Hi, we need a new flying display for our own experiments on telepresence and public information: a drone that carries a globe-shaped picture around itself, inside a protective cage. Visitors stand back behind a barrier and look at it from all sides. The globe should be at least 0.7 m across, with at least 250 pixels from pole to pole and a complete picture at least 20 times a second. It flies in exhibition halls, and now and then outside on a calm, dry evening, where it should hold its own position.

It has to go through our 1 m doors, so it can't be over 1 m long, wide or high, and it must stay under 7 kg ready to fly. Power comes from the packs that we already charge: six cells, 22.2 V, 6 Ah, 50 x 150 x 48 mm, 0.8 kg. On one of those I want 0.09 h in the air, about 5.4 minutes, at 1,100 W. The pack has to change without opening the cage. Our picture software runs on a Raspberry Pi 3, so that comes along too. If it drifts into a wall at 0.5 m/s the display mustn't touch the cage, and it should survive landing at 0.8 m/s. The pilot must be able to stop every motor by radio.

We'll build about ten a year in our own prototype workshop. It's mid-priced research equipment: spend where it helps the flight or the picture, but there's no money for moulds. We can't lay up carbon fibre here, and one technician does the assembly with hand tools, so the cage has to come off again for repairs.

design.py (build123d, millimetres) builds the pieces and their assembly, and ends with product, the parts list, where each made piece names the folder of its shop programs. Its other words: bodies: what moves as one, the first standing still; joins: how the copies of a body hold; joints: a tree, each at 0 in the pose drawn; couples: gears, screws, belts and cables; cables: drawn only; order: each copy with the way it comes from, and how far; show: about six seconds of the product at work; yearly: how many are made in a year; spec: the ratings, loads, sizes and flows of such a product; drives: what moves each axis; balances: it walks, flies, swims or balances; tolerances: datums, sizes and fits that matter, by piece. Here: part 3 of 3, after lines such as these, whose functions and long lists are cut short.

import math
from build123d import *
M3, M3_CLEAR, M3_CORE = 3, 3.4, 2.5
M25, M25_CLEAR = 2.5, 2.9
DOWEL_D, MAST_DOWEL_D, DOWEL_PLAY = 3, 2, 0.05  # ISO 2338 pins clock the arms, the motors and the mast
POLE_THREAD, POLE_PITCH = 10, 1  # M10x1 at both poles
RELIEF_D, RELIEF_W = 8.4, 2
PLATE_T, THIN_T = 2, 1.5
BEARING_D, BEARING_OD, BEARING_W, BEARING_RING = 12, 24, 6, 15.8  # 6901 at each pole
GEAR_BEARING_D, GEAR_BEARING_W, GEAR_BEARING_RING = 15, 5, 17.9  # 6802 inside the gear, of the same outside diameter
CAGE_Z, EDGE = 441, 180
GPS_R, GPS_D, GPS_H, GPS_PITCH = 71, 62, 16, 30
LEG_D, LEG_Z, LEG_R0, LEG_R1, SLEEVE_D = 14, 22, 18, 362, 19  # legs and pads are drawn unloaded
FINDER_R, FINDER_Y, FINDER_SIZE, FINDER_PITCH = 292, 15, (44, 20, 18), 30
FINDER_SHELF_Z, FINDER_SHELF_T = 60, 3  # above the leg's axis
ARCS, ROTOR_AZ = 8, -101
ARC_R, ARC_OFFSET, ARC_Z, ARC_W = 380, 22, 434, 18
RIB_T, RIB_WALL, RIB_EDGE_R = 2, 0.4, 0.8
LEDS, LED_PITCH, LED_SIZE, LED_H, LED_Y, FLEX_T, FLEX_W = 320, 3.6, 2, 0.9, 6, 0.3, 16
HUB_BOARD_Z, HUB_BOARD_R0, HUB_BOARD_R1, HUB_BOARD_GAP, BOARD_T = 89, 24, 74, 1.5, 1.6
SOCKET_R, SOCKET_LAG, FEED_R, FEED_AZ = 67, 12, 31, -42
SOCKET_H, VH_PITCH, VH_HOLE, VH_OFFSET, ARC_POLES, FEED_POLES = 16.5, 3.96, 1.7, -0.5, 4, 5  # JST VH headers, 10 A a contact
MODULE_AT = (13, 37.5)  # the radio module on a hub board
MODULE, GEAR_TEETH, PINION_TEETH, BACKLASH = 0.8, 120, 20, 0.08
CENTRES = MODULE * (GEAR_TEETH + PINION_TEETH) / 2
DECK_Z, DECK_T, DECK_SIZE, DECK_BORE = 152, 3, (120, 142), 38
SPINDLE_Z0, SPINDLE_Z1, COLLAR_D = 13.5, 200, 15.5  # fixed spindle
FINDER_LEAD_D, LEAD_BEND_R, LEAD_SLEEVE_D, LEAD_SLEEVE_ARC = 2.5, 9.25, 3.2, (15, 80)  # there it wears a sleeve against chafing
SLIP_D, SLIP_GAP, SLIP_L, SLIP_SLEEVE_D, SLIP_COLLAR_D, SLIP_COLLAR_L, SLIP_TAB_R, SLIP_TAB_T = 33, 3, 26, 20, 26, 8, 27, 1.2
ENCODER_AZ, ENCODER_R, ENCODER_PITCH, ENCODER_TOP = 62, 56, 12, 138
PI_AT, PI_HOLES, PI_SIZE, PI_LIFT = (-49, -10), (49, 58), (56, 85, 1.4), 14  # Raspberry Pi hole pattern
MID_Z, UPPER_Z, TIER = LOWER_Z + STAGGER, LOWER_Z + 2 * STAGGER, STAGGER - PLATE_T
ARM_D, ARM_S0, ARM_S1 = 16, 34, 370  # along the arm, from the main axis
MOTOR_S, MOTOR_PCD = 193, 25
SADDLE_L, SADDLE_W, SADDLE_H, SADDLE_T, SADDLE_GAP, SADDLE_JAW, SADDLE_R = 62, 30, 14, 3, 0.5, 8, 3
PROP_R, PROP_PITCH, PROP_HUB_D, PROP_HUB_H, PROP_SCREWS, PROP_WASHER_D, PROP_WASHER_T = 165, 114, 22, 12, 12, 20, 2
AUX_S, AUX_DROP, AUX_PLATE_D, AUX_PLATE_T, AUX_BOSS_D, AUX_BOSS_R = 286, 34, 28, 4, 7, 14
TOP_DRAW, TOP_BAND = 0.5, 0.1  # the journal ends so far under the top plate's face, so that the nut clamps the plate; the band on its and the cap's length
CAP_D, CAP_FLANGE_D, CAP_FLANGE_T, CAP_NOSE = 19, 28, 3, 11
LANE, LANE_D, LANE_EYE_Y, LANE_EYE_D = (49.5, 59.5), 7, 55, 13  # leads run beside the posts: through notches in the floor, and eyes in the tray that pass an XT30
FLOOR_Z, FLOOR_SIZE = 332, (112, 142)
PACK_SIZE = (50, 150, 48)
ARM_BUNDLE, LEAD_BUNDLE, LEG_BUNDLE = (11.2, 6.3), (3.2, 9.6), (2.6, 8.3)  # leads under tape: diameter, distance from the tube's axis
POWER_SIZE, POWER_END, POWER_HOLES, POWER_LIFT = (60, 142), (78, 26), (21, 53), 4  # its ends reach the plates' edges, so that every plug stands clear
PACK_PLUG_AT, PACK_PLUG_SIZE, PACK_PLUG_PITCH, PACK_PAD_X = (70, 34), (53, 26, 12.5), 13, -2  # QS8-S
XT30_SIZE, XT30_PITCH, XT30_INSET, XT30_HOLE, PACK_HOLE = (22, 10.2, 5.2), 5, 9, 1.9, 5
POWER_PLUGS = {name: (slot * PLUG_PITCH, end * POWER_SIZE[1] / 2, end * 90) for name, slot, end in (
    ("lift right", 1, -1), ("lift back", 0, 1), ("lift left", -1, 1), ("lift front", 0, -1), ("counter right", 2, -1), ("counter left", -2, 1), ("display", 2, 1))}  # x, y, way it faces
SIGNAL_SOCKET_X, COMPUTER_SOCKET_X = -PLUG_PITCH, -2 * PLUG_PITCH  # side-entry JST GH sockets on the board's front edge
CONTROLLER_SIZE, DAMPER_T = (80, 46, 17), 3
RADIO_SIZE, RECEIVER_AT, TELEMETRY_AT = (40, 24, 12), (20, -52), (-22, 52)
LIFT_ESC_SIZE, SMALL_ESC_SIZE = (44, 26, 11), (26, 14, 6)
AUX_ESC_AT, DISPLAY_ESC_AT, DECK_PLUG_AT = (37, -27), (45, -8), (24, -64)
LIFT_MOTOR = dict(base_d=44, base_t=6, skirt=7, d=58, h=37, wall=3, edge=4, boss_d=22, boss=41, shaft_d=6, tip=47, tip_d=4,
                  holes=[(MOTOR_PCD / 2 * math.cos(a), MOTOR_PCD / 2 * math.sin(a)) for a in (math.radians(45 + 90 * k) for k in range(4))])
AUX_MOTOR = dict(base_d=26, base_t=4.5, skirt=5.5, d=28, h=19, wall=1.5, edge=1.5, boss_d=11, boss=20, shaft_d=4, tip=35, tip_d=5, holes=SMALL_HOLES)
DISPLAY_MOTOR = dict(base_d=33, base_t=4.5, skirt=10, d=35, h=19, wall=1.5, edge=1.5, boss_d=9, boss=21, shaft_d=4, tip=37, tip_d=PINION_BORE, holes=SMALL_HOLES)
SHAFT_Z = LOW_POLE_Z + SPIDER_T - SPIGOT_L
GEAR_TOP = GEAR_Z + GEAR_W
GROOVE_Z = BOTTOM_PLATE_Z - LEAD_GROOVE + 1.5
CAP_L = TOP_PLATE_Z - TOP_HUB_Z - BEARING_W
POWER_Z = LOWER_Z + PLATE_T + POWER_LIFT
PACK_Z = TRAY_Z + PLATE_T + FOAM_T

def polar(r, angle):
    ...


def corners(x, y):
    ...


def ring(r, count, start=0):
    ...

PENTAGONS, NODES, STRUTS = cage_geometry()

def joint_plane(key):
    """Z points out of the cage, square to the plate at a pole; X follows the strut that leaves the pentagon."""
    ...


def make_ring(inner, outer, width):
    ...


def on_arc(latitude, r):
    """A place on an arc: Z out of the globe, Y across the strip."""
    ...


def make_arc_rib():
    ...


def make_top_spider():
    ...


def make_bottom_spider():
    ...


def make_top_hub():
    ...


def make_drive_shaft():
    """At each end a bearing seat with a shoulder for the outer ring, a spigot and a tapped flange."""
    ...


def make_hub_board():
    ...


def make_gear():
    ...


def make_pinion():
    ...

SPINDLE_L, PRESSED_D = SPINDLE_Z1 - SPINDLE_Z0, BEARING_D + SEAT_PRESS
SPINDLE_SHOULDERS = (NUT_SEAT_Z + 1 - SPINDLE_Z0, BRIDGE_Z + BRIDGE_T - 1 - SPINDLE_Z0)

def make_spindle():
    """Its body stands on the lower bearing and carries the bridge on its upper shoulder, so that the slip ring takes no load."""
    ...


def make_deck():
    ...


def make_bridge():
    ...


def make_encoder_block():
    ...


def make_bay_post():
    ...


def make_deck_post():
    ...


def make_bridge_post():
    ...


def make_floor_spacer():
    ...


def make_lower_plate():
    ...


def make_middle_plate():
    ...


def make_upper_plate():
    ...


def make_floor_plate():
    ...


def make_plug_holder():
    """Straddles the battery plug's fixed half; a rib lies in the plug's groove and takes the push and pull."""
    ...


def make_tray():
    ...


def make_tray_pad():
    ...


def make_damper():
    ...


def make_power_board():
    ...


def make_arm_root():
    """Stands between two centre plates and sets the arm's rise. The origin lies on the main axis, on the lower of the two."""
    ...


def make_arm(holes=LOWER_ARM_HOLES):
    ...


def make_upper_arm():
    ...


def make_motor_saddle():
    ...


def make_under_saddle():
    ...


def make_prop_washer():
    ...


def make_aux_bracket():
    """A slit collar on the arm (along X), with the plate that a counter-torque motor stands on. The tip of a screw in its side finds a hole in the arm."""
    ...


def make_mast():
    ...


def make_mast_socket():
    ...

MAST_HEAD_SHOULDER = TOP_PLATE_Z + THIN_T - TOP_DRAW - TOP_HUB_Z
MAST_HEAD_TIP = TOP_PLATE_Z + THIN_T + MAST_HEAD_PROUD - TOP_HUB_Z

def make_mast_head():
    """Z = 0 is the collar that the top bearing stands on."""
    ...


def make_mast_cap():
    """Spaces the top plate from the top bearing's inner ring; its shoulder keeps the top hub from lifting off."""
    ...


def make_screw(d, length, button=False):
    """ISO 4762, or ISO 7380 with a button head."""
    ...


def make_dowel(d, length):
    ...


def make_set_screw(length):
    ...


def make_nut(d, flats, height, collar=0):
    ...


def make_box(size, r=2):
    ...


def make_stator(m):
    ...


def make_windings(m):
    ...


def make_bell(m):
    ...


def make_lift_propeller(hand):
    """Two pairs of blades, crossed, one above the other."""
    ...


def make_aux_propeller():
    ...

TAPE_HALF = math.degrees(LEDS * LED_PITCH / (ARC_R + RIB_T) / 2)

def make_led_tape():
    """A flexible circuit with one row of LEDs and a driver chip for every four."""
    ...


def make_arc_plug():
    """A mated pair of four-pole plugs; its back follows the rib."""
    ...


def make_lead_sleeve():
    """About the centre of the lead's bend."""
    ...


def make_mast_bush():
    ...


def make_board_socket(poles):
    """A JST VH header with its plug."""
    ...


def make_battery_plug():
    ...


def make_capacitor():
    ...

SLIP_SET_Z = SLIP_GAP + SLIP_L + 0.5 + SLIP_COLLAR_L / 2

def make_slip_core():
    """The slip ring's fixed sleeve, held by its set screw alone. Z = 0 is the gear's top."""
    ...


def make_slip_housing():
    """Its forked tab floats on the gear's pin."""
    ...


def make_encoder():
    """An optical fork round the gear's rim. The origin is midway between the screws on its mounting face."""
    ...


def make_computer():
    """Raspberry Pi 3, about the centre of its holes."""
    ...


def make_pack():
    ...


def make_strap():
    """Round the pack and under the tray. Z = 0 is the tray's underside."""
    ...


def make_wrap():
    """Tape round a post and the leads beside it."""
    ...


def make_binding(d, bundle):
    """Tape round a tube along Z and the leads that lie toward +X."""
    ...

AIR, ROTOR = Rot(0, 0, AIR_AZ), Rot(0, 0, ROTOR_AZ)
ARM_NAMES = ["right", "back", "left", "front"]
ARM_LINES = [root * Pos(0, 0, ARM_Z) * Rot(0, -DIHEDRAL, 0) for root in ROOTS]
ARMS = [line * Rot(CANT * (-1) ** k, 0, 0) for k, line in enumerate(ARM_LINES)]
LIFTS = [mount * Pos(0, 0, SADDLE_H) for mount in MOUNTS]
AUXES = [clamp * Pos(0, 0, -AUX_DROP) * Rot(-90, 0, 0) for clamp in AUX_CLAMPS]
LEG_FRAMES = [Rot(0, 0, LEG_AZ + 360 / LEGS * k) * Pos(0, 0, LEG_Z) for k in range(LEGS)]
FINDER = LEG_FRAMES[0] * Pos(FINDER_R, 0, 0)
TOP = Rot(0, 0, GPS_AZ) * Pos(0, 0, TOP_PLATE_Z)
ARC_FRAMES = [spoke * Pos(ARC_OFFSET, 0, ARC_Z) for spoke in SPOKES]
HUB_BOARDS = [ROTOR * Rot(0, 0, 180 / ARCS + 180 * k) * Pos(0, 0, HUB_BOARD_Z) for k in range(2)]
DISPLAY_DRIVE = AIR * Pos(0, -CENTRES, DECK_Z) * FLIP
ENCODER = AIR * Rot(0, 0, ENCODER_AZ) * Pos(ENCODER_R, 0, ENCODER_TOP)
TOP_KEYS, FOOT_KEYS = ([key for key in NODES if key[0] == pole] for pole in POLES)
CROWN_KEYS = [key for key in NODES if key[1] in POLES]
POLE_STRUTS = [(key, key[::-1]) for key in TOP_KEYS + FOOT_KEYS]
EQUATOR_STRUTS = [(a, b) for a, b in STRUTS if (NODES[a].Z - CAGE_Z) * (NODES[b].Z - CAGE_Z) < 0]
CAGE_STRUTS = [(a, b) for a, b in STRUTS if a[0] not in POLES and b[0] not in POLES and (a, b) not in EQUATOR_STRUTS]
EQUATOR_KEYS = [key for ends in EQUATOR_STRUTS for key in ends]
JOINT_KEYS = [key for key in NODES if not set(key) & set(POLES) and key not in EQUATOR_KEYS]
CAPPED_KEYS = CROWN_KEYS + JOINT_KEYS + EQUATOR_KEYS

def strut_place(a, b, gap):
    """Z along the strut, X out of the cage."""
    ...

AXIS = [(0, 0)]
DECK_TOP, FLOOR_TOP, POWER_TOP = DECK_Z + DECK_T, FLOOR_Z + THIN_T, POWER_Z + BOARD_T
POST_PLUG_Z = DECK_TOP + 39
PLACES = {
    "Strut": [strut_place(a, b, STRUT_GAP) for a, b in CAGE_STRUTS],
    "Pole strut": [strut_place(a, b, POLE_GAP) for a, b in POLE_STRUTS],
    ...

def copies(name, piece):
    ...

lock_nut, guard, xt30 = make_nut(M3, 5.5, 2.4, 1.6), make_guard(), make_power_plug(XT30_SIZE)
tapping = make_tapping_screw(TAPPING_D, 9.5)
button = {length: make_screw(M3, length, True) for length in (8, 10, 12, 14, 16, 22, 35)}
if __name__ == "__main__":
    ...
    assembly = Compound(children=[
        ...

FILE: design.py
        *copies("Arc rib", make_arc_rib()),  # Arc rib
        *copies("LED tape", make_led_tape()),  # LED tape
        *copies("Arc plug", make_arc_plug()),  # Arc plug
        *copies("Rib screw", tapping),  # Rib screw
        *copies("Top spider", make_top_spider()),  # Top spider
        *copies("Bottom spider", make_bottom_spider()),  # Bottom spider
        *copies("Top hub", make_top_hub()),  # Top hub
        *copies("Spider screw", button[16]),  # Spider screw
        *copies("Drive shaft", make_drive_shaft()),  # Drive shaft
        *copies("Hub board", make_hub_board()),  # Hub board
        *copies("Hub board screw", tapping),  # Hub board screw
        *copies("Arc socket", make_board_socket(ARC_POLES)),  # Arc socket
        *copies("Feed socket", make_board_socket(FEED_POLES)),  # Feed socket
        *copies("Bulk capacitor", make_capacitor()),  # Bulk capacitor
        *copies("Gear", make_gear()),  # Gear
        *copies("Gear screw", button[12]),  # Gear screw
        *copies("Bearing inner ring", make_ring(BEARING_D, BEARING_RING, BEARING_W)),  # Bearing inner ring
        *copies("Bearing outer ring", make_ring(BEARING_RING + 0.6, BEARING_OD, BEARING_W)),  # Bearing outer ring
        *copies("Gear bearing inner ring", make_ring(GEAR_BEARING_D, GEAR_BEARING_RING, GEAR_BEARING_W)),  # Gear bearing inner ring
        *copies("Gear bearing outer ring", make_ring(GEAR_BEARING_RING + 0.6, BEARING_OD, GEAR_BEARING_W)),  # Gear bearing outer ring
        *copies("Spindle", make_spindle()),  # Spindle
        *copies("Lead sleeve", make_lead_sleeve()),  # Lead sleeve
        *copies("Slip ring core", make_slip_core()),  # Slip ring core
        *copies("Slip ring housing", make_slip_housing()),  # Slip ring housing
        *copies("Slip ring set screw", make_set_screw(6)),  # Slip ring set screw
        *copies("Tab pin", make_dowel(DOWEL_D, 12)),  # Tab pin
        *copies("Deck", make_deck()),  # Deck
        *copies("Bridge", make_bridge()),  # Bridge
        *copies("Bridge post", make_bridge_post()),  # Bridge post
        *copies("Bridge screw", button[10]),  # Bridge screw
        *copies("Display stator", make_stator(DISPLAY_MOTOR)),  # Display stator
        *copies("Display windings", make_windings(DISPLAY_MOTOR)),  # Display windings
        *copies("Display bell", make_bell(DISPLAY_MOTOR)),  # Display bell
        *copies("Display motor screw", button[8]),  # Display motor screw
        *copies("Pinion", make_pinion()),  # Pinion
        *copies("Pinion set screw", make_set_screw(4)),  # Pinion set screw
        *copies("Encoder", make_encoder()),  # Encoder
        *copies("Encoder block", make_encoder_block()),  # Encoder block
        *copies("Encoder screw", button[22]),  # Encoder screw
        *copies("Computer", make_computer()),  # Computer
        *copies("Computer standoff", make_nut(M25, 4.5, PI_LIFT)),  # Computer standoff
        *copies("Computer screw", make_screw(M25, 8, True)),  # Computer screw
        *copies("Display controller", make_box(SMALL_ESC_SIZE)),  # Display controller
        *copies("Line plug", xt30),  # Line plug
        *copies("Deck post", make_deck_post()),  # Deck post
        *copies("Deck post screw", button[8]),  # Deck post screw
        *copies("Tray", make_tray()),  # Tray
        *copies("Tray pad", make_tray_pad()),  # Tray pad
        *copies("Tray screw", button[8]),  # Tray screw
        *copies("Battery", make_pack()),  # Battery
        *copies("Strap", make_strap()),  # Strap
        *copies("Bay post", make_bay_post()),  # Bay post
        *copies("Cable wrap", make_wrap()),  # Cable wrap
        *copies("Floor plate", make_floor_plate()),  # Floor plate
        *copies("Floor spacer", make_floor_spacer()),  # Floor spacer
        *copies("Hanger screw", make_screw(M3, 40)),  # Hanger screw
        *copies("Damper", make_damper()),  # Damper
        *copies("Flight controller", make_box(CONTROLLER_SIZE, 4)),  # Flight controller
        *copies("Radio receiver", make_box(RADIO_SIZE)),  # Radio receiver
        *copies("Telemetry radio", make_box(RADIO_SIZE)),  # Telemetry radio
        *copies("Battery plug", make_battery_plug()),  # Battery plug
        *copies("Plug holder", make_plug_holder()),  # Plug holder
        *copies("Holder screw", tapping),  # Holder screw
        *copies("Lower plate", make_lower_plate()),  # Lower plate
        *copies("Middle plate", make_middle_plate()),  # Middle plate
        *copies("Upper plate", make_upper_plate()),  # Upper plate
        *copies("Power board", make_power_board()),  # Power board
        *copies("Power board spacer", make_ring(3.2, 6, POWER_LIFT)),  # Power board spacer
        *copies("Power board bolt", button[14]),  # Power board bolt
        *copies("Power board nut", lock_nut),  # Power board nut
        *copies("Board plug", xt30),  # Board plug
        *copies("Arm root", make_arm_root()),  # Arm root
        *copies("Root bolt", button[35]),  # Root bolt
        *copies("Root nut", make_nut(M3, 5.5, 2.4)),  # Root nut
        *copies("Mast socket", make_mast_socket()),  # Mast socket
        *copies("Mast bush", make_mast_bush()),  # Mast bush
        *copies("Mast socket screw", button[8]),  # Mast socket screw
        *copies("Mast", make_mast()),  # Mast
        *copies("Mast head", make_mast_head()),  # Mast head
        *copies("Mast dowel", make_dowel(MAST_DOWEL_D, 4)),  # Mast dowel
        *copies("Mast cap", make_mast_cap()),  # Mast cap
        *copies("Arm", make_arm()),  # Arm
        *copies("Upper arm", make_upper_arm()),  # Upper arm
        *copies("Root dowel", make_dowel(DOWEL_D, 20)),  # Root dowel
        *copies("Saddle dowel", make_dowel(DOWEL_D, 8)),  # Saddle dowel
        *copies("Arm binding", make_binding(ARM_D, ARM_BUNDLE)),  # Arm binding
        *copies("Lead binding", make_binding(ARM_D, LEAD_BUNDLE)),  # Lead binding
        *copies("Leg binding", make_binding(LEG_D, LEG_BUNDLE)),  # Leg binding
        *copies("Motor saddle", make_motor_saddle()),  # Motor saddle
        *copies("Under saddle", make_under_saddle()),  # Under saddle
        *copies("Saddle screw", make_screw(M3, 20)),  # Saddle screw
        *copies("Lift stator", make_stator(LIFT_MOTOR)),  # Lift stator
        *copies("Lift windings", make_windings(LIFT_MOTOR)),  # Lift windings
        *copies("Lift bell", make_bell(LIFT_MOTOR)),  # Lift bell
        *copies("Lift motor screw", button[8]),  # Lift motor screw
        *copies("Lift controller", make_box(LIFT_ESC_SIZE, 4)),  # Lift controller
        *copies("Anticlockwise propeller", make_lift_propeller(1)),  # Anticlockwise propeller
        *copies("Clockwise propeller", make_lift_propeller(-1)),  # Clockwise propeller
        *copies("Propeller washer", make_prop_washer()),  # Propeller washer
        *copies("Propeller screw", make_screw(M3, 20)),  # Propeller screw
        *copies("Black guard", guard),  # Black guard
        *copies("White guard", guard),  # White guard
        *copies("Guard bolt", make_screw(M3, 25)),  # Guard bolt
        *copies("Guard nut", lock_nut),  # Guard nut
        *copies("Counter bracket", make_aux_bracket()),  # Counter bracket
        *copies("Bracket screw", tapping),  # Bracket screw
        *copies("Counter stator", make_stator(AUX_MOTOR)),  # Counter stator
        *copies("Counter windings", make_windings(AUX_MOTOR)),  # Counter windings
        *copies("Counter bell", make_bell(AUX_MOTOR)),  # Counter bell
        *copies("Counter motor screw", button[8]),  # Counter motor screw
        *copies("Counter propeller", make_aux_propeller()),  # Counter propeller
        *copies("Counter propeller nut", make_nut(5, 8, 4.7, 1.5)),  # Counter propeller nut
        *copies("Counter controller", make_box(SMALL_ESC_SIZE)),  # Counter controller
    ])


# ================================================================ the product
BLACK, WHITE, GREY, BLACK_ALU, STEEL = "#141416 plastic", "#e9e6de plastic", "#85877f plastic", "#18191b anodised", "blackened steel"
ALU, HARD_ALU, ACETAL = "aluminium 6061-T6", "aluminium 7075-T6", "acetal (POM)"


def made(material, finish, name, **more):
    return {"folder": name.lower().replace(" ", "_"), "material": material, "finish": finish, **more}


def bought(name, finish, grams, material="ABS", **more):
    return {"bought": name, "finish": finish, "grams": grams, "material": material, **more}


def tapped(points, z0, z1, d=M3, pitch=0.5):
    return [{"male": False, "d": d, "pitch": pitch, "from": [x, y, z0], "to": [x, y, z1]} for x, y in points]


def pole_thread(z0, z1):
    return {"male": True, "d": POLE_THREAD, "pitch": POLE_PITCH, "from": [0, 0, z0], "to": [0, 0, z1]}


def motor(kind, name, m, grams, bell_threads=()):
    return {f"{kind} stator": bought(name, BLACK_ALU, grams[0], ALU, threads=tapped(m["holes"], 0, m["base_t"])),
            f"{kind} windings": bought(name, "copper", grams[1], "copper"),
            f"{kind} bell": bought(name, BLACK_ALU, grams[2], ALU, threads=list(bell_threads))}

MADE = {
    (HARD_ALU, BLACK_ALU): ["Strut", "Pole strut", "Equator strut", "Leg", "Arm", "Upper arm", "Mast"],
    (ALU, BLACK_ALU): ["Arc rib", "Motor saddle", "Under saddle", "Propeller washer", "Drive shaft", "Mast socket", "Leg hub", "Lower plate", "Middle plate", "Upper plate", "Floor plate", "Tray"],
    (ALU, "#4a4b4e anodised"): ["Top plate", "Bottom plate"],
    (ALU, "aluminium"): ["Deck", "Bridge", "Bridge post", "Deck post", "Bay post", "Floor spacer", "Spindle foot", "Mast cap"],
    ("PA12", BLACK): ["Cage joint", "Crown joint", "Equator joint", "Joint cap", "Top corner", "Foot corner", "Finder bracket", "Encoder block", "Arm root", "Counter bracket"],
    ("PA12", WHITE): ["Top spider"],
    ("PA12", GREY): ["Bottom spider", "Plug holder"],
    (ACETAL, WHITE): ["Top hub", "Gear"],
    ("brass C360", "brass"): ["Pinion"],
    ("foam", "#3a3a3c plastic"): ["Pad"],
    ("foam", BLACK): ["Tray pad", "Damper"],
    ("FR4", "green"): ["Hub board", "Power board"],
}
# Every screw that goes into a metal thread, the set screws and the plain nuts are fitted with medium threadlocker.
FASTENERS = {
    "ISO7380 M3x8": ["Receiver screw", "Finder screw", "Display motor screw", "Deck post screw", "Tray screw", "Mast socket screw", "Lift motor screw", "Counter motor screw"],
    "ISO7380 M3x10": ["Corner bolt", "Bridge screw"], "ISO7380 M3x12": ["Gear screw"], "ISO7380 M3x14": ["Clamp bolt", "Power board bolt"], "ISO7380 M3x16": ["Spider screw"],
    "ISO7380 M3x22": ["Encoder screw"], "ISO7380 M3x35": ["Root bolt"], "ISO4762 M3x40": ["Hanger screw"], "ISO7380 M2.5x8": ["Computer screw"],
    "ISO4762 M3x20": ["Saddle screw", "Propeller screw"], "ISO4762 M3x25": ["Guard bolt"], "ISO10642 M3x25": ["Leg bolt"],
    "ISO4026 M3x4": ["Pinion set screw"], "ISO4026 M3x6": ["Slip ring set screw"],
    "TAPPING 2.9x9.5": ["Rib screw", "Hub board screw", "Joint screw", "Holder screw", "Bracket screw"], "TAPPING 2.2x13": ["Equator screw"],
    "ISO2338 3x20": ["Root dowel"], "ISO2338 3x12": ["Tab pin"], "ISO2338 3x8": ["Saddle dowel"], "ISO2338 2x4": ["Mast dowel"],
    "ISO10511 M3": ["Corner nut", "Clamp nut", "Power board nut", "Guard nut", "Leg nut"], "ISO4032 M3": ["Root nut"],
    "ISO10511 M10x1": ["Pole nut"], "ISO4035 M10x1": ["Foot nut"], "ISO7089 M10": ["Pole washer"],  # 10 N m on each, with metal from nut to shoulder
}
SLIP_RING = "through-bore slip ring, 15 mm bore, 2 x 10 A and 3 signals, 300 rpm"
YELLOW = "#e0a81e plastic"
PIECES = {
    **{name: made(material, finish, name) for (material, finish), names in MADE.items() for name in names},
    **{name: {"bought": size, "finish": STEEL} for size, names in FASTENERS.items() for name in names},
    "Black guard": made("PA12", BLACK, "Guard"),
    "White guard": made("PA12", "#f2f2ee plastic", "Guard"),
    "Spindle": made(HARD_ALU, "aluminium", "Spindle", threads=[pole_thread(0, SPINDLE_SHOULDERS[0] - RELIEF_W), pole_thread(SPINDLE_SHOULDERS[1] + RELIEF_W, SPINDLE_L)]),
    "Mast head": made(HARD_ALU, "aluminium", "Mast head", threads=[pole_thread(MAST_HEAD_SHOULDER + RELIEF_W, MAST_HEAD_TIP)]),
    "Counter propeller nut": {"bought": "ISO7040 M5"},
    "Bearing inner ring": {"bought": "BEARING 6901"},
    "Bearing outer ring": {"bought": "BEARING 6901"},
    "Gear bearing inner ring": {"bought": "BEARING 6802"},
    "Gear bearing outer ring": {"bought": "BEARING 6802"},
    **motor("Lift", "brushless outrunner motor 5012, 420 rpm/V, 22.2 V, 30 A", LIFT_MOTOR, (25, 80, 65), tapped(ring(PROP_SCREWS / 2, 2), LIFT_MOTOR["h"] - LIFT_MOTOR["wall"], LIFT_MOTOR["boss"])),
    **motor("Counter", "brushless outrunner motor 2207, 1300 rpm/V, 22.2 V, 12 A", AUX_MOTOR, (5, 14, 12),
            [{"male": True, "d": 5, "pitch": 0.8, "from": [0, 0, AUX_MOTOR["boss"] + 3], "to": [0, 0, AUX_MOTOR["tip"]]}]),
    **motor("Display", "brushless outrunner motor 2808, 140 rpm/V, 22.2 V, 3 A, 50 W", DISPLAY_MOTOR, (9, 24, 19)),
    "Anticlockwise propeller": bought("four-blade propeller 13 x 4.5, anticlockwise", "#8b8d90 plastic", 32, "PA6-GF30"),
    "Clockwise propeller": bought("four-blade propeller 13 x 4.5, clockwise", "#8b8d90 plastic", 32, "PA6-GF30"),
    "Counter propeller": bought("three-blade propeller 5 x 4", BLACK, 4, "PC"),
    "Lift controller": bought("brushless speed controller 22.2 V 40 A", "#5e2419 plastic", 26),
    "Counter controller": bought("brushless speed controller 22.2 V 20 A", "#7d1c24 plastic", 7),
    "Display controller": bought("brushless speed controller 22.2 V 12 A with speed loop", "#b5552a plastic", 7),
    "LED tape": bought("flexible LED tape 5 V 15 W, 320 RGB LEDs at 3.6 mm with drivers, adhesive back", "#6a675f plastic", 22, "PET"),
    "Arc plug": bought("Micro-Fit 3.0 four-pole plug pair, 5 A", "#d9d0bf plastic", 2, "PA6"),
    "Arc socket": bought("JST VH four-pole header with plug, 10 A", WHITE, 2.5, "PA6"),
    "Feed socket": bought("JST VH five-pole header with plug, 10 A", WHITE, 3, "PA6"),
    "Bulk capacitor": bought("electrolytic capacitor 2200 uF 35 V, 16 x 25", "#12788f plastic", 8, ALU),
    "Slip ring core": bought(SLIP_RING, "aluminium", 16, ALU, threads=[{"male": False, "d": M3, "pitch": 0.5, "from": [GEAR_BEARING_D / 2, 0, SLIP_SET_Z], "to": [SLIP_COLLAR_D / 2, 0, SLIP_SET_Z]}]),
    "Slip ring housing": bought(SLIP_RING, "aluminium", 30, ALU),
    "Encoder": bought("optical fork encoder 3.3 V, two channels and index", BLACK, 6, threads=tapped([(0, ENCODER_PITCH / 2), (0, -ENCODER_PITCH / 2)], 0, -8)),
    "Computer": bought("Raspberry Pi 3 Model B, 5 V 1.5 A", "#5f7f5c plastic", 42, "FR4"),
    "Computer standoff": bought("hex standoff M2.5 x 14, tapped through", "aluminium", 0.5, ALU, threads=tapped(AXIS, 0, PI_LIFT, M25, 0.45)),
    "Power board spacer": bought("nylon spacer 3.2 x 6 x 4", WHITE, 0.1, "PA6"),
    "Mast bush": bought("flanged nylon cable bush for a 7 mm hole, 5 mm bore", BLACK, 0.2, "PA6"),
    "Lead sleeve": bought("silicone cable sleeve 2.5 x 3.2 x 10", BLACK, 0.1, "silicone"),
    "Line plug": bought("XT30 plug pair, 30 A", YELLOW, 3, "PA6"),
    "Board plug": bought("XT30PW board socket with plug, 30 A", YELLOW, 3, "PA6"),
    "Battery plug": bought("QS8-S anti-spark plug pair, 180 A peak, 110 A continuous", YELLOW, 38, "PA6"),
    "Battery": bought("lithium-polymer battery 6S 22.2 V 6000 mAh 30C with protection board and thermistor", "#2a2b2f plastic", 800),
    "Strap": bought("hook-and-loop battery strap 20 x 300", BLACK, 6, "fabric"),
    **{name: bought("cloth harness tape", BLACK, 0.3, "fabric") for name in ("Cable wrap", "Arm binding", "Lead binding", "Leg binding")},
    "Pad tape": bought("cloth tape 20 mm", "#1b1d2b plastic", 0.5, "fabric"),
    "Flight controller": bought("flight controller 5 V 1 W with gyroscopes, accelerometers, barometer and safety-switch input", BLACK, 46),
    "Radio receiver": bought("radio receiver 2.4 GHz, 5 V", BLACK, 12),
    "Telemetry radio": bought("telemetry radio 920 MHz, 5 V", "#77797c plastic", 14),
    "Satellite receiver": bought("satellite receiver with compass and lit safety button, 5 V", BLACK, 34, threads=tapped(ring(GPS_PITCH / 2, 2), 0, 8)),
    "Range finder": bought("laser range finder, 5 V", BLACK, 22, threads=tapped(ring(FINDER_PITCH / 2, 2), 0, -7)),
}


def every(*names):
    return [f"{name}-{k + 1}" for name in names for k in range(len(PLACES[name]))]


def some(name, first, count=1):
    return [f"{name}-{k + 1}" for k in range(first, first + count)]


def point(frame, *p):
    return [round(v, 3) for v in (frame * Pos(*p)).position]


def way(frame, *v):
    return [round(c, 5) for c in ((frame * Pos(*v)).position - frame.position).normalized()]


def paired(a, b, how):
    return [[x, y, how] for x, y in zip(a, b)]


NODE_NAMES = dict(zip(TOP_KEYS + FOOT_KEYS + CAPPED_KEYS, every("Top corner", "Foot corner", "Crown joint", "Cage joint", "Equator joint")))
STRUT_NAMES = dict(zip(POLE_STRUTS + CAGE_STRUTS, every("Pole strut", "Strut")))
ARM_TUBES = ["Arm-1", "Upper arm-1", "Arm-2", "Upper arm-2"]
PROPELLERS = ["Anticlockwise propeller-1", "Clockwise propeller-1", "Anticlockwise propeller-2", "Clockwise propeller-2"]
GUARDS = ["Black guard-1", "Black guard-2", "White guard-1", "Black guard-3"]
LIFT_AXES, AUX_AXES = [f"lift {name}" for name in ARM_NAMES], [f"counter {name}" for name in ARM_NAMES[::2]]

BODIES = {
    "frame": ["Middle plate-1"],
    "display": every("Arc rib", "LED tape", "Arc plug", "Rib screw", "Top spider", "Bottom spider", "Top hub", "Spider screw", "Drive shaft", "Hub board", "Hub board screw",
                     "Arc socket", "Feed socket", "Bulk capacitor", "Gear", "Gear screw", "Bearing outer ring", "Gear bearing outer ring", "Slip ring housing", "Tab pin"),
    "display motor": every("Display bell", "Pinion", "Pinion set screw"),
    **{axis: [f"Lift bell-{k + 1}", PROPELLERS[k], f"Propeller washer-{k + 1}", *some("Propeller screw", 2 * k, 2)] for k, axis in enumerate(LIFT_AXES)},
    **{axis: [f"{name}-{k + 1}" for name in ("Counter bell", "Counter propeller", "Counter propeller nut")] for k, axis in enumerate(AUX_AXES)},
}

# Arms, mast and the struts of each half of the cage are bonded with epoxy; legs and equator struts are not.
JOINS = [
    *[[strut, NODE_NAMES[key], "glue"] for ends, strut in STRUT_NAMES.items() for key in ends],
    *[[strut, NODE_NAMES[key], "clamp"] for ends, strut in zip(EQUATOR_STRUTS, every("Equator strut")) for key in ends],
    *paired(every("Pad"), every("Leg"), "glue"),
    *paired(every("Pad tape"), every("Pad"), "glue"),
    ["Finder bracket-1", "Leg-1", "clamp"],
    *paired(every("LED tape"), every("Arc rib"), "glue"),
    *paired(every("Arc plug"), every("Arc rib"), "glue"),
    *paired(every("Arc socket"), 4 * ["Hub board-1"] + 4 * ["Hub board-2"], "solder"),
    *paired(every("Feed socket", "Bulk capacitor"), 2 * every("Hub board"), "solder"),
    *paired(every("Board plug"), 7 * ["Power board-1"], "solder"),
    *paired(every("Bearing outer ring", "Gear bearing outer ring"), ["Drive shaft-1", "Top hub-1", "Drive shaft-1"], "press"),
    ["Bearing inner ring-1", "Spindle-1", "press"], ["Tab pin-1", "Gear-1", "press"],
    *paired(ARM_TUBES + every("Root dowel"), 2 * every("Arm root"), "glue"),
    *paired(every("Saddle dowel"), every("Motor saddle"), "press"),
    *paired(every("Motor saddle", "Under saddle"), 2 * ARM_TUBES, "clamp"),
    *paired(every("Counter bracket"), every("Arm"), "clamp"),
    *paired(["Mast socket-1", "Mast head-1", *every("Mast dowel")], 4 * ["Mast-1"], "glue"),
    ["Mast bush-1", "Mast socket-1", "glue"],
    *paired(every("Lift controller"), every("Under saddle"), "glue"),
    *paired(every("Counter controller"), 2 * ["Middle plate-1"], "glue"),
    *paired(["Display controller-1", "Line plug-1"], 2 * ["Deck-1"], "glue"),
    ["Line plug-2", "Deck post-1", "glue"],
    *paired(every("Damper", "Radio receiver", "Telemetry radio"), 3 * ["Floor plate-1"], "glue"),
    ["Flight controller-1", "Damper-1", "glue"], ["Tray pad-1", "Tray-1", "glue"],
    *paired(every("Cable wrap"), every("Bay post", "Deck post"), "glue"),
    *paired(every("Arm binding", "Lead binding", "Leg binding"), ARM_TUBES + every("Arm") + 2 * ["Leg-1"], "glue"),
    *[[strap, other, "tie"] for strap in every("Strap") for other in ("Battery-1", "Tray-1")],
]

JOINTS = [
    {"name": "display", "type": "hinge", "on": "frame", "moves": "display", "at": [0, 0, SHAFT_Z + BEARING_W / 2], "axis": [0, 0, 1]},
    {"name": "display motor", "type": "hinge", "on": "frame", "moves": "display motor", "at": point(DISPLAY_DRIVE, 0, 0, 8), "axis": [0, 0, 1]},
    *[{"name": axis, "type": "hinge", "on": "frame", "moves": axis, "at": point(frame, 0, 0, 10), "axis": way(frame, 0, 0, 1)} for axis, frame in zip(LIFT_AXES + AUX_AXES, LIFTS + AUXES)],
]
RATIO = GEAR_TEETH / PINION_TEETH
FULL_THRUST = 33  # newtons from each lift propeller at 7,800 rpm; it hovers on 14.8 at 5,200 rpm and 0.29 N m
DRIVES = [
    {"joint": "display", "by": ["Display stator-1", "Display bell-1"], "rated": 0.6, "peak": 1.1, "speed": 180 * 6},
    *[{"joint": axis, "by": [f"Lift stator-{k + 1}", f"Lift bell-{k + 1}"], "rated": 0.35, "peak": 0.65, "speed": 8500 * 6} for k, axis in enumerate(LIFT_AXES)],
    *[{"joint": axis, "by": [f"Counter stator-{k + 1}", f"Counter bell-{k + 1}"], "rated": 0.04, "peak": 0.08, "speed": 20000 * 6} for k, axis in enumerate(AUX_AXES)],
]

# ---------------------------------------------------------------- order of assembly
UP, DOWN = [0, 0, 1], [0, 0, -1]


def put(names, source=None, travel=30):
    names = [names] if isinstance(names, str) else names
    return {"put": names, "from": source, "travel": travel} if source else {"put": names}


def wound(names):
    return {"put": names, "in_place": "wound"}


def aside(name, steps, source, travel):
    return [{"group": name, "steps": steps}, put("@" + name, source, travel)]


def axially(name, indices=None, travel=30, side=1):
    """Copies that come along their own Z, gathered by direction."""
    ways = {}
    for k in range(len(PLACES[name])) if indices is None else indices:
        ways.setdefault(tuple(way(PLACES[name][k], 0, 0, side)), []).append(f"{name}-{k + 1}")
    return [put(names, list(source), travel) for source, names in ways.items()]


def whole_motor(kind, k):
    return put([f"{kind} {part}-{k + 1}" for part in ("stator", "windings", "bell")])


def arm_steps(k):
    arm, n = ARMS[k], k + 1
    up, down, out = way(arm, 0, 0, 1), way(arm, 0, 0, -1), way(arm, 1, 0, 0)
    steps = [put(ARM_TUBES[k], out, 90), *axially("Root dowel", [k]),
             *aside(f"lift unit {n}", [whole_motor("Lift", k), put(f"Motor saddle-{n}", down), put(some("Lift motor screw", 4 * k, 4), down), put(f"Saddle dowel-{n}", down)], up, 30),
             put(f"Under saddle-{n}", down), put(some("Saddle screw", 4 * k, 4), down), put(f"Lift controller-{n}", down)]
    if k % 2 == 0:
        j, aux = k // 2, AUXES[k // 2]
        front, back = way(aux, 0, 0, 1), way(aux, 0, 0, -1)
        steps += [*aside(f"counter unit {j + 1}", [whole_motor("Counter", j), put(f"Counter bracket-{j + 1}", back), put(some("Counter motor screw", 4 * j, 4), back),
                                                  put(f"Counter propeller-{j + 1}", front), put(f"Counter propeller nut-{j + 1}", front)], out, 160),
                  *axially("Bracket screw", [j]), put(f"Clamp bolt-{j + 2}", back), put(f"Clamp nut-{j + 2}", front, 6)]
    return steps + [put(GUARDS[k], out), *axially("Guard bolt", [k], 40), *axially("Guard nut", [k])]


def cap_steps(keys):
    return [step for key in keys for name in ("Joint cap", "Joint screw") for step in axially(name, [CAPPED_KEYS.index(key)], 15)]


def half_cage_steps(pole_keys, plate, bolts):
    """One half of the cage, bonded on the bench from its pole outward. The channels' ends set every edge's length, and the caps hold the struts while the epoxy cures."""
    side, out = NODES[pole_keys[0]].Z - CAGE_Z, lambda key: way(joint_plane(key).location, 0, 0, 1)
    steps, there = [put(plate), *[put(NODE_NAMES[key], out(key)) for key in pole_keys], *axially("Corner bolt", bolts), *axially("Corner nut", bolts)], list(pole_keys)
    struts = [ends for ends in STRUT_NAMES if (NODES[ends[0]].Z - CAGE_Z) * side > 0]
    for ends in sorted(struts, key=lambda ends: -round(abs(sum(NODES[key].Z - CAGE_Z for key in ends)))):
        place = strut_place(*ends, 0)
        steps.append(put(STRUT_NAMES[ends], way(place, 0, 0, 1) if ends in POLE_STRUTS else way(place, 1, 0, 0), 20))
        for key in (key for key in ends if key not in there):
            steps.append(put(NODE_NAMES[key], way(place, -1, 0, 0), 20))
            there.append(key)
    return steps + cap_steps(key for key in there if key in CROWN_KEYS + JOINT_KEYS)


ORDER = [
    put("Middle plate-1"), put("Mast socket-1", UP), put(some("Mast socket screw", 0, 4) + ["Mast bush-1"], DOWN), put(["Arm root-2", "Arm root-4"], UP), put("Upper plate-1", UP),
    put(some("Mast socket screw", 4, 4) + some("Root bolt", 0, 8), UP, 45), put(some("Root nut", 0, 8), DOWN), put(["Arm root-1", "Arm root-3"], DOWN),
    *aside("power deck", [put("Lower plate-1"), put(every("Power board spacer"), UP), put("Power board-1", UP), put(every("Board plug"), UP),
                          put(every("Power board bolt"), UP), put(every("Power board nut"), DOWN)], DOWN, 40),
    put(some("Root bolt", 8, 8), UP, 45), put(some("Root nut", 8, 8), DOWN), put(every("Counter controller"), UP),
    *[step for k in range(4) for step in arm_steps(k)],
    put(every("Floor spacer"), DOWN),
    *aside("avionics", [put("Floor plate-1"), put(every("Damper", "Radio receiver", "Telemetry radio", "Battery plug"), UP), put(["Flight controller-1", "Plug holder-1"], UP),
                        put(every("Holder screw"), DOWN)], DOWN, 40),
    put(every("Bay post"), DOWN), put(every("Hanger screw"), UP, 110),
    *[step for k in (0, 2, 1, 3) for step in (put(PROPELLERS[k], way(ARMS[k], 0, 0, 1), 90), *axially("Propeller washer", [k]), *axially("Propeller screw", [2 * k, 2 * k + 1]))],
    put("Mast-1", UP, 40), put("Mast head-1", UP, 40), *axially("Mast dowel", travel=10),
    *aside("tray", [put("Tray-1"), put(every("Deck post"), DOWN), put(some("Deck post screw", 0, 4), UP), put("Tray pad-1", UP)], DOWN, 30),
    put(every("Tray screw"), DOWN),
    *aside("display drive", [
        put("Drive shaft-1"), put(["Bearing inner ring-1", "Bearing outer ring-1"], DOWN), put(every("Gear bearing inner ring", "Gear bearing outer ring"), UP), put("Spindle-1", UP, 130),
        put("Gear-1", UP, 80), put(every("Gear screw", "Tab pin"), UP),
        put(["Slip ring core-1", "Slip ring housing-1"], UP, 80), *axially("Slip ring set screw"),
        *aside("deck", [whole_motor("Display", 0), put("Pinion-1", DOWN), *axially("Pinion set screw"), put("Deck-1", UP), put(every("Display motor screw"), UP),
                        put(every("Bridge post", "Computer standoff"), UP), put(some("Bridge screw", 0, 4) + some("Computer screw", 0, 4), DOWN),
                        put("Bridge-1", UP), put(some("Bridge screw", 4, 4), UP)], UP, 80),
        put("Pole washer-2", UP), put("Pole nut-1", UP),
        put("Encoder block-1", way(ENCODER, 1, 0, 0)), put("Encoder-1", way(ENCODER, 1, 0, 0)), put(every("Encoder screw"), UP),
        put(["Computer-1", "Display controller-1", "Line plug-1"], UP), put(some("Computer screw", 4, 4), UP)], DOWN, 60),
    put(some("Deck post screw", 4, 4), DOWN), put("Line plug-2", way(PLACES["Line plug"][1], 0, 0, 1), 10), wound(every("Cable wrap", "Arm binding", "Lead binding")),
    *aside("lower hub", [put("Bottom spider-1"), put(every("Hub board"), UP), put(every("Arc socket", "Feed socket", "Bulk capacitor"), UP), put(every("Hub board screw"), UP)], DOWN, 110),
    put(some("Spider screw", 4, 4), DOWN),
    put(["Bearing inner ring-2", "Bearing outer ring-2"], UP, 80), put("Top hub-1", UP, 80), put("Top spider-1", UP, 80), put(some("Spider screw", 0, 4), UP), put("Mast cap-1", UP, 80),
    *[step for k, arc in enumerate(ARC_FRAMES) for step in (
        *aside(f"arc {k + 1}", [put(f"Arc rib-{k + 1}"), put(f"LED tape-{k + 1}", way(arc, 1, 0, 0)), *axially("Arc plug", [k], side=-1)], way(arc, 1, 0, 0), 120),
        *axially("Rib screw", range(4 * k, 4 * k + 4), 12))],
    put("Spindle foot-1", DOWN, 50),
    *aside("base", [*half_cage_steps(FOOT_KEYS, "Bottom plate-1", range(15, 25)), put("Leg hub-1", DOWN), *axially("Leg", travel=160), put(every("Leg bolt"), DOWN), put(every("Leg nut"), UP),
                    put("Finder bracket-1", way(FINDER, 1, 0, 0), 130), *axially("Clamp bolt", [0]), *axially("Clamp nut", [0]),
                    put("Range finder-1", way(FINDER, 0, 1, 0)), put(every("Finder screw"), UP), put(every("Pad"), DOWN), wound(every("Pad tape"))], DOWN, 360),
    put("Pole washer-1", DOWN), put("Foot nut-1", DOWN), {"put": ["Lead sleeve-1"], "in_place": "threaded"}, wound(every("Leg binding")),
    *aside("crown", [*half_cage_steps(TOP_KEYS, "Top plate-1", range(15)), put("Satellite receiver-1", UP), put(every("Receiver screw"), DOWN)], UP, 360),
    put("Pole washer-3", UP), put("Pole nut-2", UP),
    *[put(name, way(place, 1, 0, 0), 20) for name, place in zip(every("Equator strut"), PLACES["Equator strut"])],
    *axially("Equator screw", travel=15), *cap_steps(EQUATOR_KEYS),
    {"put": ["Battery-1"], "path": [point(AIR, 0, -180, 0), [66, 0, 0], [0, -400, 0]]}, wound(every("Strap")),
]

# ---------------------------------------------------------------- cables
RED, DARK, PALE = "#a3182a plastic", "black rubber", "#d8d8d4 plastic"
POLES_APART, DISPLAY_POLES = ((1, DARK), (-1, RED)), ((1, RED), (-1, DARK))


def lead(d, finish, route, body="frame", sweep=4):
    """A cable along straight runs between the points of route, each corner rounded to sweep diameters or as the runs allow."""
    p = [Vector(*v) for v in route]
    runs = [b - a for a, b in zip(p, p[1:])]
    need = [0, *(sweep * d * math.tan(math.radians(a.get_angle(b)) / 2) + d / 2 for a, b in zip(runs, runs[1:])), 0]
    share = [min(1, run.length / (a + b or 1)) for run, a, b in zip(runs, need, need[1:])]
    cut = [0, *(n * min(a, b) for n, a, b in zip(need[1:], share, share[1:])), 0]
    through = []
    for a, b, run, first, last in zip(p, p[1:], runs, cut, cut[1:]):
        heading = run.normalized()
        spots = [a + heading * first, b - heading * last]
        if (spots[1] - spots[0]).length < d:
            spots = [a if not first else b if not last else (spots[0] + spots[1]) / 2]
        through += [[body, [round(v, 2) for v in spot], [round(v, 4) for v in heading]] for spot in spots]
    return {"d": d, "finish": finish, "through": through}


def within(frame, *points):
    return [point(frame, *p) for p in points]


PLUG_Z = POWER_TOP + XT30_SIZE[2] / 2
PLUG_REACH = XT30_SIZE[0] / 2
SIGNAL_Z = FLOOR_TOP + DAMPER_T + CONTROLLER_SIZE[2] - 3
ESC_Z = -SADDLE_H - LIFT_ESC_SIZE[2] / 2
ESC_IN, ESC_OUT = MOTOR_S - LIFT_ESC_SIZE[0] / 2, MOTOR_S + LIFT_ESC_SIZE[0] / 2
SIDE_X, SIDE_Y = CONTROLLER_SIZE[0] / 2, CONTROLLER_SIZE[1] / 2


def lift_leads(k):
    arm, flat = ARMS[k], AIR * Rot(0, 0, 90 * k)
    x, edge = POWER_PLUGS["lift right"][0], POWER_SIZE[1] / 2 + PLUG_REACH
    leads = []
    for side, finish in POLES_APART:
        v = side * XT30_PITCH / 2
        if k % 2:
            inner = within(flat, (edge, v, PLUG_Z), (edge + 9, v, PLUG_Z)) + within(arm, (109, v, -13.5))
        else:
            inner = within(flat, (x + v, -edge, PLUG_Z), (x + v, -edge - 22 + v, PLUG_Z), (70 - v, -edge - 22 + v, PLUG_Z - 6), (84 - v, v - 12, PLUG_Z - 6)) + within(arm, (104, v, -13))
        leads.append(lead(3, finish, inner + within(arm, (121, v, -9.3), (139, v, -9.3), (157, v, ESC_Z), (ESC_IN, v, ESC_Z))))
    start = (SIDE_Y, 6 * (2 - k), SIGNAL_Z) if k % 2 else (SIDE_X, 6, SIGNAL_Z)
    leads.append(lead(1.2, PALE, within(flat, start, (78, start[1], SIGNAL_Z)) + within(arm, (104, 7, -12), (119, 4.9, -7.2), (139, 4.9, -7.2), (157, 6, ESC_Z), (ESC_IN, 6, ESC_Z))))
    leads.append(lead(3.5, DARK, within(arm, (ESC_OUT, 4, ESC_Z), (ESC_OUT + 26, 10, ESC_Z), (ESC_OUT + 26, 14, SADDLE_H + 3), (ESC_OUT - 1.5, 7, SADDLE_H + 3))))
    return leads


def counter_leads(k):
    arm, flat = ARM_LINES[k], AIR * Rot(0, 0, 90 * k)
    x, y, _ = POWER_PLUGS["counter right"]
    end, v, z = AUX_ESC_AT[0] + SMALL_ESC_SIZE[0] / 2, AUX_ESC_AT[1], MID_Z + PLATE_T + SMALL_ESC_SIZE[2] / 2
    u, w = polar(AUX_MOTOR["base_d"] / 2, 190)
    entry = (AUX_S + u, 2.5, w - AUX_DROP)
    return [*[lead(2, finish, within(flat, (x + s, y - PLUG_REACH, PLUG_Z), (x + s, y - PLUG_REACH - 12 + s / 2, PLUG_Z), (66 - s / 2, y - 6, z), (66 - s / 2, v - 3 + s / 2, z), (end, v - 3 + s / 2, z))) for s, finish in ((2.5, DARK), (-2.5, RED))],
            lead(1.2, PALE, within(flat, (SIDE_X, -10, SIGNAL_Z), (76, -18, SIGNAL_Z), (76, -22, z), (end, v + 1, z))),
            lead(3, DARK, within(flat, (end, v + 4, z), (76, v + 6, z)) + within(arm, (108, -13, 2), (140, -10.5, -2), (156, -18, -3), (227, -18, -3), (241, -9.6, 0), (267, -9.6, 0), (266, -8, -19), (263, 2.5, -31), entry))]


def arc_leads(k):
    """5 V, ground, clock and data: from a hub board's socket in a loop to the arc's plug, and from there round the rib to the four pads at the tape's end."""
    socket, plug, tape_end = PLACES["Arc socket"][(k + 1) % ARCS], PLACES["Arc plug"][k], ARC_FRAMES[k] * on_arc(-TAPE_HALF, ARC_R + RIB_T)
    leads = []
    for finish, pole, rise, out, high in ((RED, -1.5, 12, 28, 26), (DARK, -0.5, 18, 42, 36), (DARK, 0.5, 22, 34, 44), (PALE, 1.5, 15, 48, 22)):
        u, y, pad = VH_PITCH * pole, 3 * pole, 3 * pole - 1.5
        leads += [lead(1.6, finish, within(socket, (0, u, SOCKET_H), (0, u, SOCKET_H + rise)) + within(plug, (-out, y * 1.2, -high), (-out, y, -6), (-12, y, -3)), "display", 12),
                  lead(1.6, finish, within(plug, (12, y, -3), (22, y + 4, -7), (34, 20 + y, -7), (44, 20 + y, 7)) + within(tape_end, (-16, 10 + y, 8), (-2, pad, 8), (-2, pad, FLEX_T)), "display")]
    return leads


def down_lane(corner, top, bottom):
    x, y = corners(*LANE)[corner]
    return [(x, y, top), (x, y, bottom)]


PACK_LEAD_D, PACK_LEAD_Z = 6.4, FLOOR_TOP + PACK_PLUG_SIZE[2] / 2  # 8 AWG
PACK_POLES = [(s, finish, PACK_PLUG_AT[1] + s * PACK_PLUG_PITCH / 2) for s, finish in POLES_APART]
FRONT_EDGE, SOCKET_Z = -POWER_SIZE[1] / 2, POWER_TOP + 2
PI_PINS = DECK_TOP + PI_LIFT + PI_SIZE[2] + 8.5
PI_HEADER = PI_AT[0] - 24.5
POST_PLUG = PLACES["Line plug"][1]
SLIP_LEAD_Z = GEAR_TOP + SLIP_SET_Z
DECK_LEAD_Z = DECK_TOP + 3

# Rails:
#   22.2 V: battery (6S 6 Ah, 180 A) - QS8-S plug and 8 AWG pair - power board; 50 A in hover, 155 A for seconds with every load at its peak. Pulling the plug cuts everything.
#   22.2 V display: power board, through its 15 A fuse and a soft-start switch that the flight controller opens at the radio cut-off and while the safety button is locked, 10 A at most.
#   5 V 3 A for flight: a converter of the power board behind its own 2 A fuse, for the flight controller with its sensors and radios alone.
#   5 V 3 A for the computer, whose 3.3 V feeds the encoder: a second converter behind a second fuse.
#   5 V 8 x 3 A and 3.3 V: the hub boards' converters, one for each LED tape, fed at 22.2 V through the slip ring, 3.5 A a board.
# Loads:
#   lift motors, 30 A peak: 40 A controller under each; XT30 and 16 AWG pair from the power board, white signal lead from the flight controller, sleeved phase leads.
#   counter-torque motors, 12 A peak: 20 A controllers on the middle plate; XT30 and 18 AWG pair, white signal lead, phase leads along the arm.
#   display motor, 3 A peak: 12 A controller on the deck; 18 AWG pair down the right rear post, speed signal from the computer, phase leads through the deck.
#   LED tapes, 3 A each: 5 V, ground, clock and data from a hub board, through a VH socket and the arc's plug.
#   encoder: computer's header, and on through the slip ring to the hub boards. Satellite receiver: down the mast and round the lower plate's edge.
#   range finder: along the leg's side, through the groove in the leg hub and up the spindle; nothing runs under the hub.
#   Leads that pass through the mast, the spindle or the gear get their crimp housings after threading; plugs on signal leads are not drawn
#   There is no brake or fan. The radio receiver's kill command stops all seven controllers; the safety button on the satellite receiver holds them off while a pack is changed.
CABLES = [
    *[lead(PACK_LEAD_D, finish, within(AIR, (s * 6, PACK_SIZE[1] / 2, PACK_Z + 32 - s * 6), (s * 6, 104 - s * 4, PACK_Z + 32 - s * 6), (126 + s * 4, 102 - s * 4, PACK_Z + 44 - s * 6),
                                       (126 - s * 4, y, PACK_LEAD_Z), (PACK_PLUG_AT[0] + PACK_PLUG_SIZE[0] / 2, y, PACK_LEAD_Z)), sweep=3.3) for s, finish, y in PACK_POLES],
    *[lead(PACK_LEAD_D, finish, within(AIR, (PACK_PLUG_AT[0] - PACK_PLUG_SIZE[0] / 2, y, PACK_LEAD_Z), (PACK_PAD_X, y, PACK_LEAD_Z), (PACK_PAD_X, y, POWER_Z)), sweep=3.3) for _, finish, y in PACK_POLES],
    *[cable for k in range(4) for cable in lift_leads(k)],
    *[cable for k in (0, 2) for cable in counter_leads(k)],
    # flight controller: supply, radios, sensors, computer
    lead(3, DARK, within(AIR, *[(SIGNAL_SOCKET_X, y, z) for y, z in ((FRONT_EDGE, SOCKET_Z), (FRONT_EDGE - 16, SOCKET_Z), (FRONT_EDGE - 16, SIGNAL_Z - 4), (-SIDE_Y, SIGNAL_Z - 4))]), sweep=3.2),
    lead(2, DARK, within(AIR, (RECEIVER_AT[0] - 6, RECEIVER_AT[1] + RADIO_SIZE[1] / 2, FLOOR_TOP + 7), (RECEIVER_AT[0] - 6, -SIDE_Y, FLOOR_TOP + 7))),
    lead(2, DARK, within(AIR, (TELEMETRY_AT[0] + 6, TELEMETRY_AT[1] - RADIO_SIZE[1] / 2, FLOOR_TOP + 7), (TELEMETRY_AT[0] + 6, SIDE_Y, FLOOR_TOP + 7))),
    lead(0.8, PALE, within(AIR, (RECEIVER_AT[0] + RADIO_SIZE[0] / 2, RECEIVER_AT[1] + 6, FLOOR_TOP + 7), (70, -30, FLOOR_TOP + 5), (128, 0, FLOOR_TOP + 2)), sweep=40),  # aerial
    lead(3, DARK, within(TOP, (GPS_R - GPS_D / 2, 0, THIN_T + 5), (26, 0, THIN_T + 5), (17, 0, THIN_T + 25), (0, 0, THIN_T + 25))
         + within(AIR, (0, 0, MID_Z - 11), (-38, -38, MID_Z - 11), (-72, -40, MID_Z - 11), (-72, -40, SIGNAL_Z), (-60, -17, SIGNAL_Z), (-SIDE_X, -17, SIGNAL_Z)), sweep=3.2),

    lead(FINDER_LEAD_D, DARK, within(FINDER, (-FINDER_SIZE[0] / 2, FINDER_Y, FINDER_SHELF_Z - 8), (-42, FINDER_Y, FINDER_SHELF_Z - 8), (-54, 12, 4), (-78, LEG_BUNDLE[1], 0))
         + within(LEG_FRAMES[0], (186, LEG_BUNDLE[1], 0), (170, 11.5, 0), (112, 11.5, 0), (100, LEG_BUNDLE[1], 0), (78, LEG_BUNDLE[1], 0), (44, 26, GROOVE_Z - LEG_Z))
         + within(AIR, (30, 0, GROOVE_Z), (0, 0, GROOVE_Z), (0, 0, SPINDLE_Z1 + 22), (-LANE[0], LANE[1], SPINDLE_Z1 + 10), (-LANE[0], LANE[1], SIGNAL_Z), (-56, 17, SIGNAL_Z), (-SIDE_X, 17, SIGNAL_Z)), sweep=3.2),
    lead(2.5, DARK, within(AIR, (SIDE_X - 8, -SIDE_Y, SIGNAL_Z), (SIDE_X - 8, -36, SIGNAL_Z), *down_lane(3, SIGNAL_Z, DECK_Z + 57), (-20, -40, DECK_Z + 79), (PI_HEADER, -20, DECK_Z + 57), (PI_HEADER, -20, PI_PINS))),
    lead(2.5, RED, within(AIR, (COMPUTER_SOCKET_X, FRONT_EDGE, SOCKET_Z), (COMPUTER_SOCKET_X, FRONT_EDGE - 14, SOCKET_Z), (-58, FRONT_EDGE - 12, SIGNAL_Z + 8), (-58, -LANE[1], SIGNAL_Z),
                          *down_lane(2, FLOOR_Z, DECK_Z + 63), (PI_HEADER, -33, DECK_Z + 51), (PI_HEADER, -33, PI_PINS))),
    # display branch
    *[lead(2, finish, within(AIR, (POWER_PLUGS["display"][0] + s * 2.5, PLUG_REACH - FRONT_EDGE, PLUG_Z), (POWER_PLUGS["display"][0] + s * 2.5, PLUG_REACH - FRONT_EDGE + 12 - s, PLUG_Z),
                             (60 - s, 84 - s, SIGNAL_Z + 10), (58 - s, LANE[1] + s * 0.7, SIGNAL_Z + 4), (LANE[0] - s * 0.8, LANE[1] + s * 0.7, FLOOR_Z),
                             (LANE[0] - s * 0.8, LANE[1] + s * 0.7, POST_PLUG_Z + 28)) + within(POST_PLUG, (-PLUG_REACH - 6, s * 2.5, 2.6), (-PLUG_REACH, s * 2.5, 2.6)))
      for s, finish in DISPLAY_POLES],
    *[lead(2, finish, within(POST_PLUG, (PLUG_REACH, s * 2.5, 2.6), (POST_PLUG_Z - DECK_LEAD_Z, s * 2.5, 2.6)) + within(AIR, (DISPLAY_ESC_AT[0] + s * 2.5, 24, DECK_LEAD_Z),
                                                                                                                  (DISPLAY_ESC_AT[0] + s * 2.5, DISPLAY_ESC_AT[1] + SMALL_ESC_SIZE[0] / 2, DECK_LEAD_Z))) for s, finish in DISPLAY_POLES],
    *[lead(2, finish, within(POST_PLUG, (PLUG_REACH, s * 2.5, 2.6), (PLUG_REACH + 16, s * 2.5, 2.6)) + within(AIR, (66 + s * 2, 20, DECK_LEAD_Z + 10), (62 + s * 2, -40, DECK_LEAD_Z + 8), (46 + s, DECK_PLUG_AT[1] - s * 2.5, DECK_LEAD_Z),
                                                                                                        (DECK_PLUG_AT[0] + PLUG_REACH, DECK_PLUG_AT[1] - s * 2.5, DECK_LEAD_Z))) for s, finish in DISPLAY_POLES],
    *[lead(2, finish, within(AIR, (DECK_PLUG_AT[0] - PLUG_REACH, DECK_PLUG_AT[1] - s * 2.5, DECK_LEAD_Z), (3 - s * 2, DECK_PLUG_AT[1] - s * 2.5, DECK_LEAD_Z + 3), (3 - s * 2, -40, SLIP_LEAD_Z), (3 - s * 2, -12.5, SLIP_LEAD_Z)))
      for s, finish in DISPLAY_POLES],
    lead(3, DARK, within(AIR, (DISPLAY_ESC_AT[0], DISPLAY_ESC_AT[1] - SMALL_ESC_SIZE[0] / 2, DECK_LEAD_Z), (49, -33, DECK_LEAD_Z + 4), (46, -37, DECK_Z - 12), (DISPLAY_MOTOR["base_d"] / 2, 2 - CENTRES, DECK_Z - 3))),
    lead(1.2, PALE, within(AIR, (PI_HEADER, -8, PI_PINS), (PI_HEADER, -8, DECK_Z + 50), (DISPLAY_ESC_AT[0], -16, DECK_Z + 54), (*DISPLAY_ESC_AT, DECK_TOP + SMALL_ESC_SIZE[2])), sweep=12),
    lead(2.5, DARK, within(ENCODER, (6, 0, -6), (26, 0, -6), (26, 8, 36)) + within(AIR, (-30, 50, DECK_Z + 52), (PI_HEADER, 2, DECK_Z + 58), (PI_HEADER, 2, PI_PINS))),
    lead(2, DARK, within(AIR, (PI_HEADER, -27, PI_PINS), (PI_HEADER, -27, DECK_Z + 44), (-6, -62, DECK_Z + 38), (-5, -42, SLIP_LEAD_Z), (-4, -12.4, SLIP_LEAD_Z))),
    # rotor
    *[lead(3, DARK, within(socket * Pos(-FEED_R, 0, -HUB_BOARD_Z - BOARD_T), (SLIP_D / 2, 0, GEAR_TOP + 13), (FEED_R, 0, GEAR_TOP + 13), (FEED_R, 0, HUB_BOARD_Z + BOARD_T + SOCKET_H)), "display") for socket in PLACES["Feed socket"]],
    *[cable for k in range(ARCS) for cable in arc_leads(k)],
    *[lead(1.1, DARK, within(board * Pos(*MODULE_AT, BOARD_T), (6, 6, 3.2), (6, 6, 10), (8, 52, 14)), "display") for board in HUB_BOARDS],  # aerials
]

SPIN = {**{axis: 1440 * (-1) ** k for k, axis in enumerate(LIFT_AXES)}, **{axis: 1080 for axis in AUX_AXES}}

product = {
    "name": "Flying spherical LED display",
    "yearly": 10,
    "pieces": PIECES,
    "bodies": BODIES,
    "joins": JOINS,
    "joints": JOINTS,
    "couples": [{"follows": "display motor", "drive": "display", "ratio": -RATIO, "between": ["Pinion-1", "Gear-1"]}],
    "drives": DRIVES,
    "balances": True,
    "tolerances": {name: {"general": "ISO 2768-mK", "datums": [[(BEARING_D + COLLAR_D) / 4, 0, 0]], "features": [{"at": [r, 0, z], "place": TOP_BAND}]}
                   for name, r, z in (("Mast head", POLE_THREAD / 2, MAST_HEAD_SHOULDER), ("Mast cap", CAP_D / 2, CAP_L))},
    "cables": CABLES,
    "order": ORDER,
    "show": [{"move": {axis: SPIN[axis] / 2 for axis in LIFT_AXES}, "seconds": 1},
             {"move": {**SPIN, "display": 90}, "light": True, "seconds": 1.5, "steady": True},
             {"move": {**{axis: 4 * turn for axis, turn in SPIN.items()}, "display": 720}, "seconds": 3.5, "steady": True}],
    "spec": {"grams": 5500, "volts": 22.2, "watts": 1100, "run_hours": 0.09, "size": [None, None, 866],
             "loads": [{"joint": "display", "newton_metres": DRIVES[0]["peak"]},
                       *[{"on": f"Lift stator-{k + 1}", "newtons": FULL_THRUST, "way": way(LIFTS[k], 0, 0, 1), "at": point(LIFTS[k], 0, 0, 0)} for k in (0, 1)]]},
}
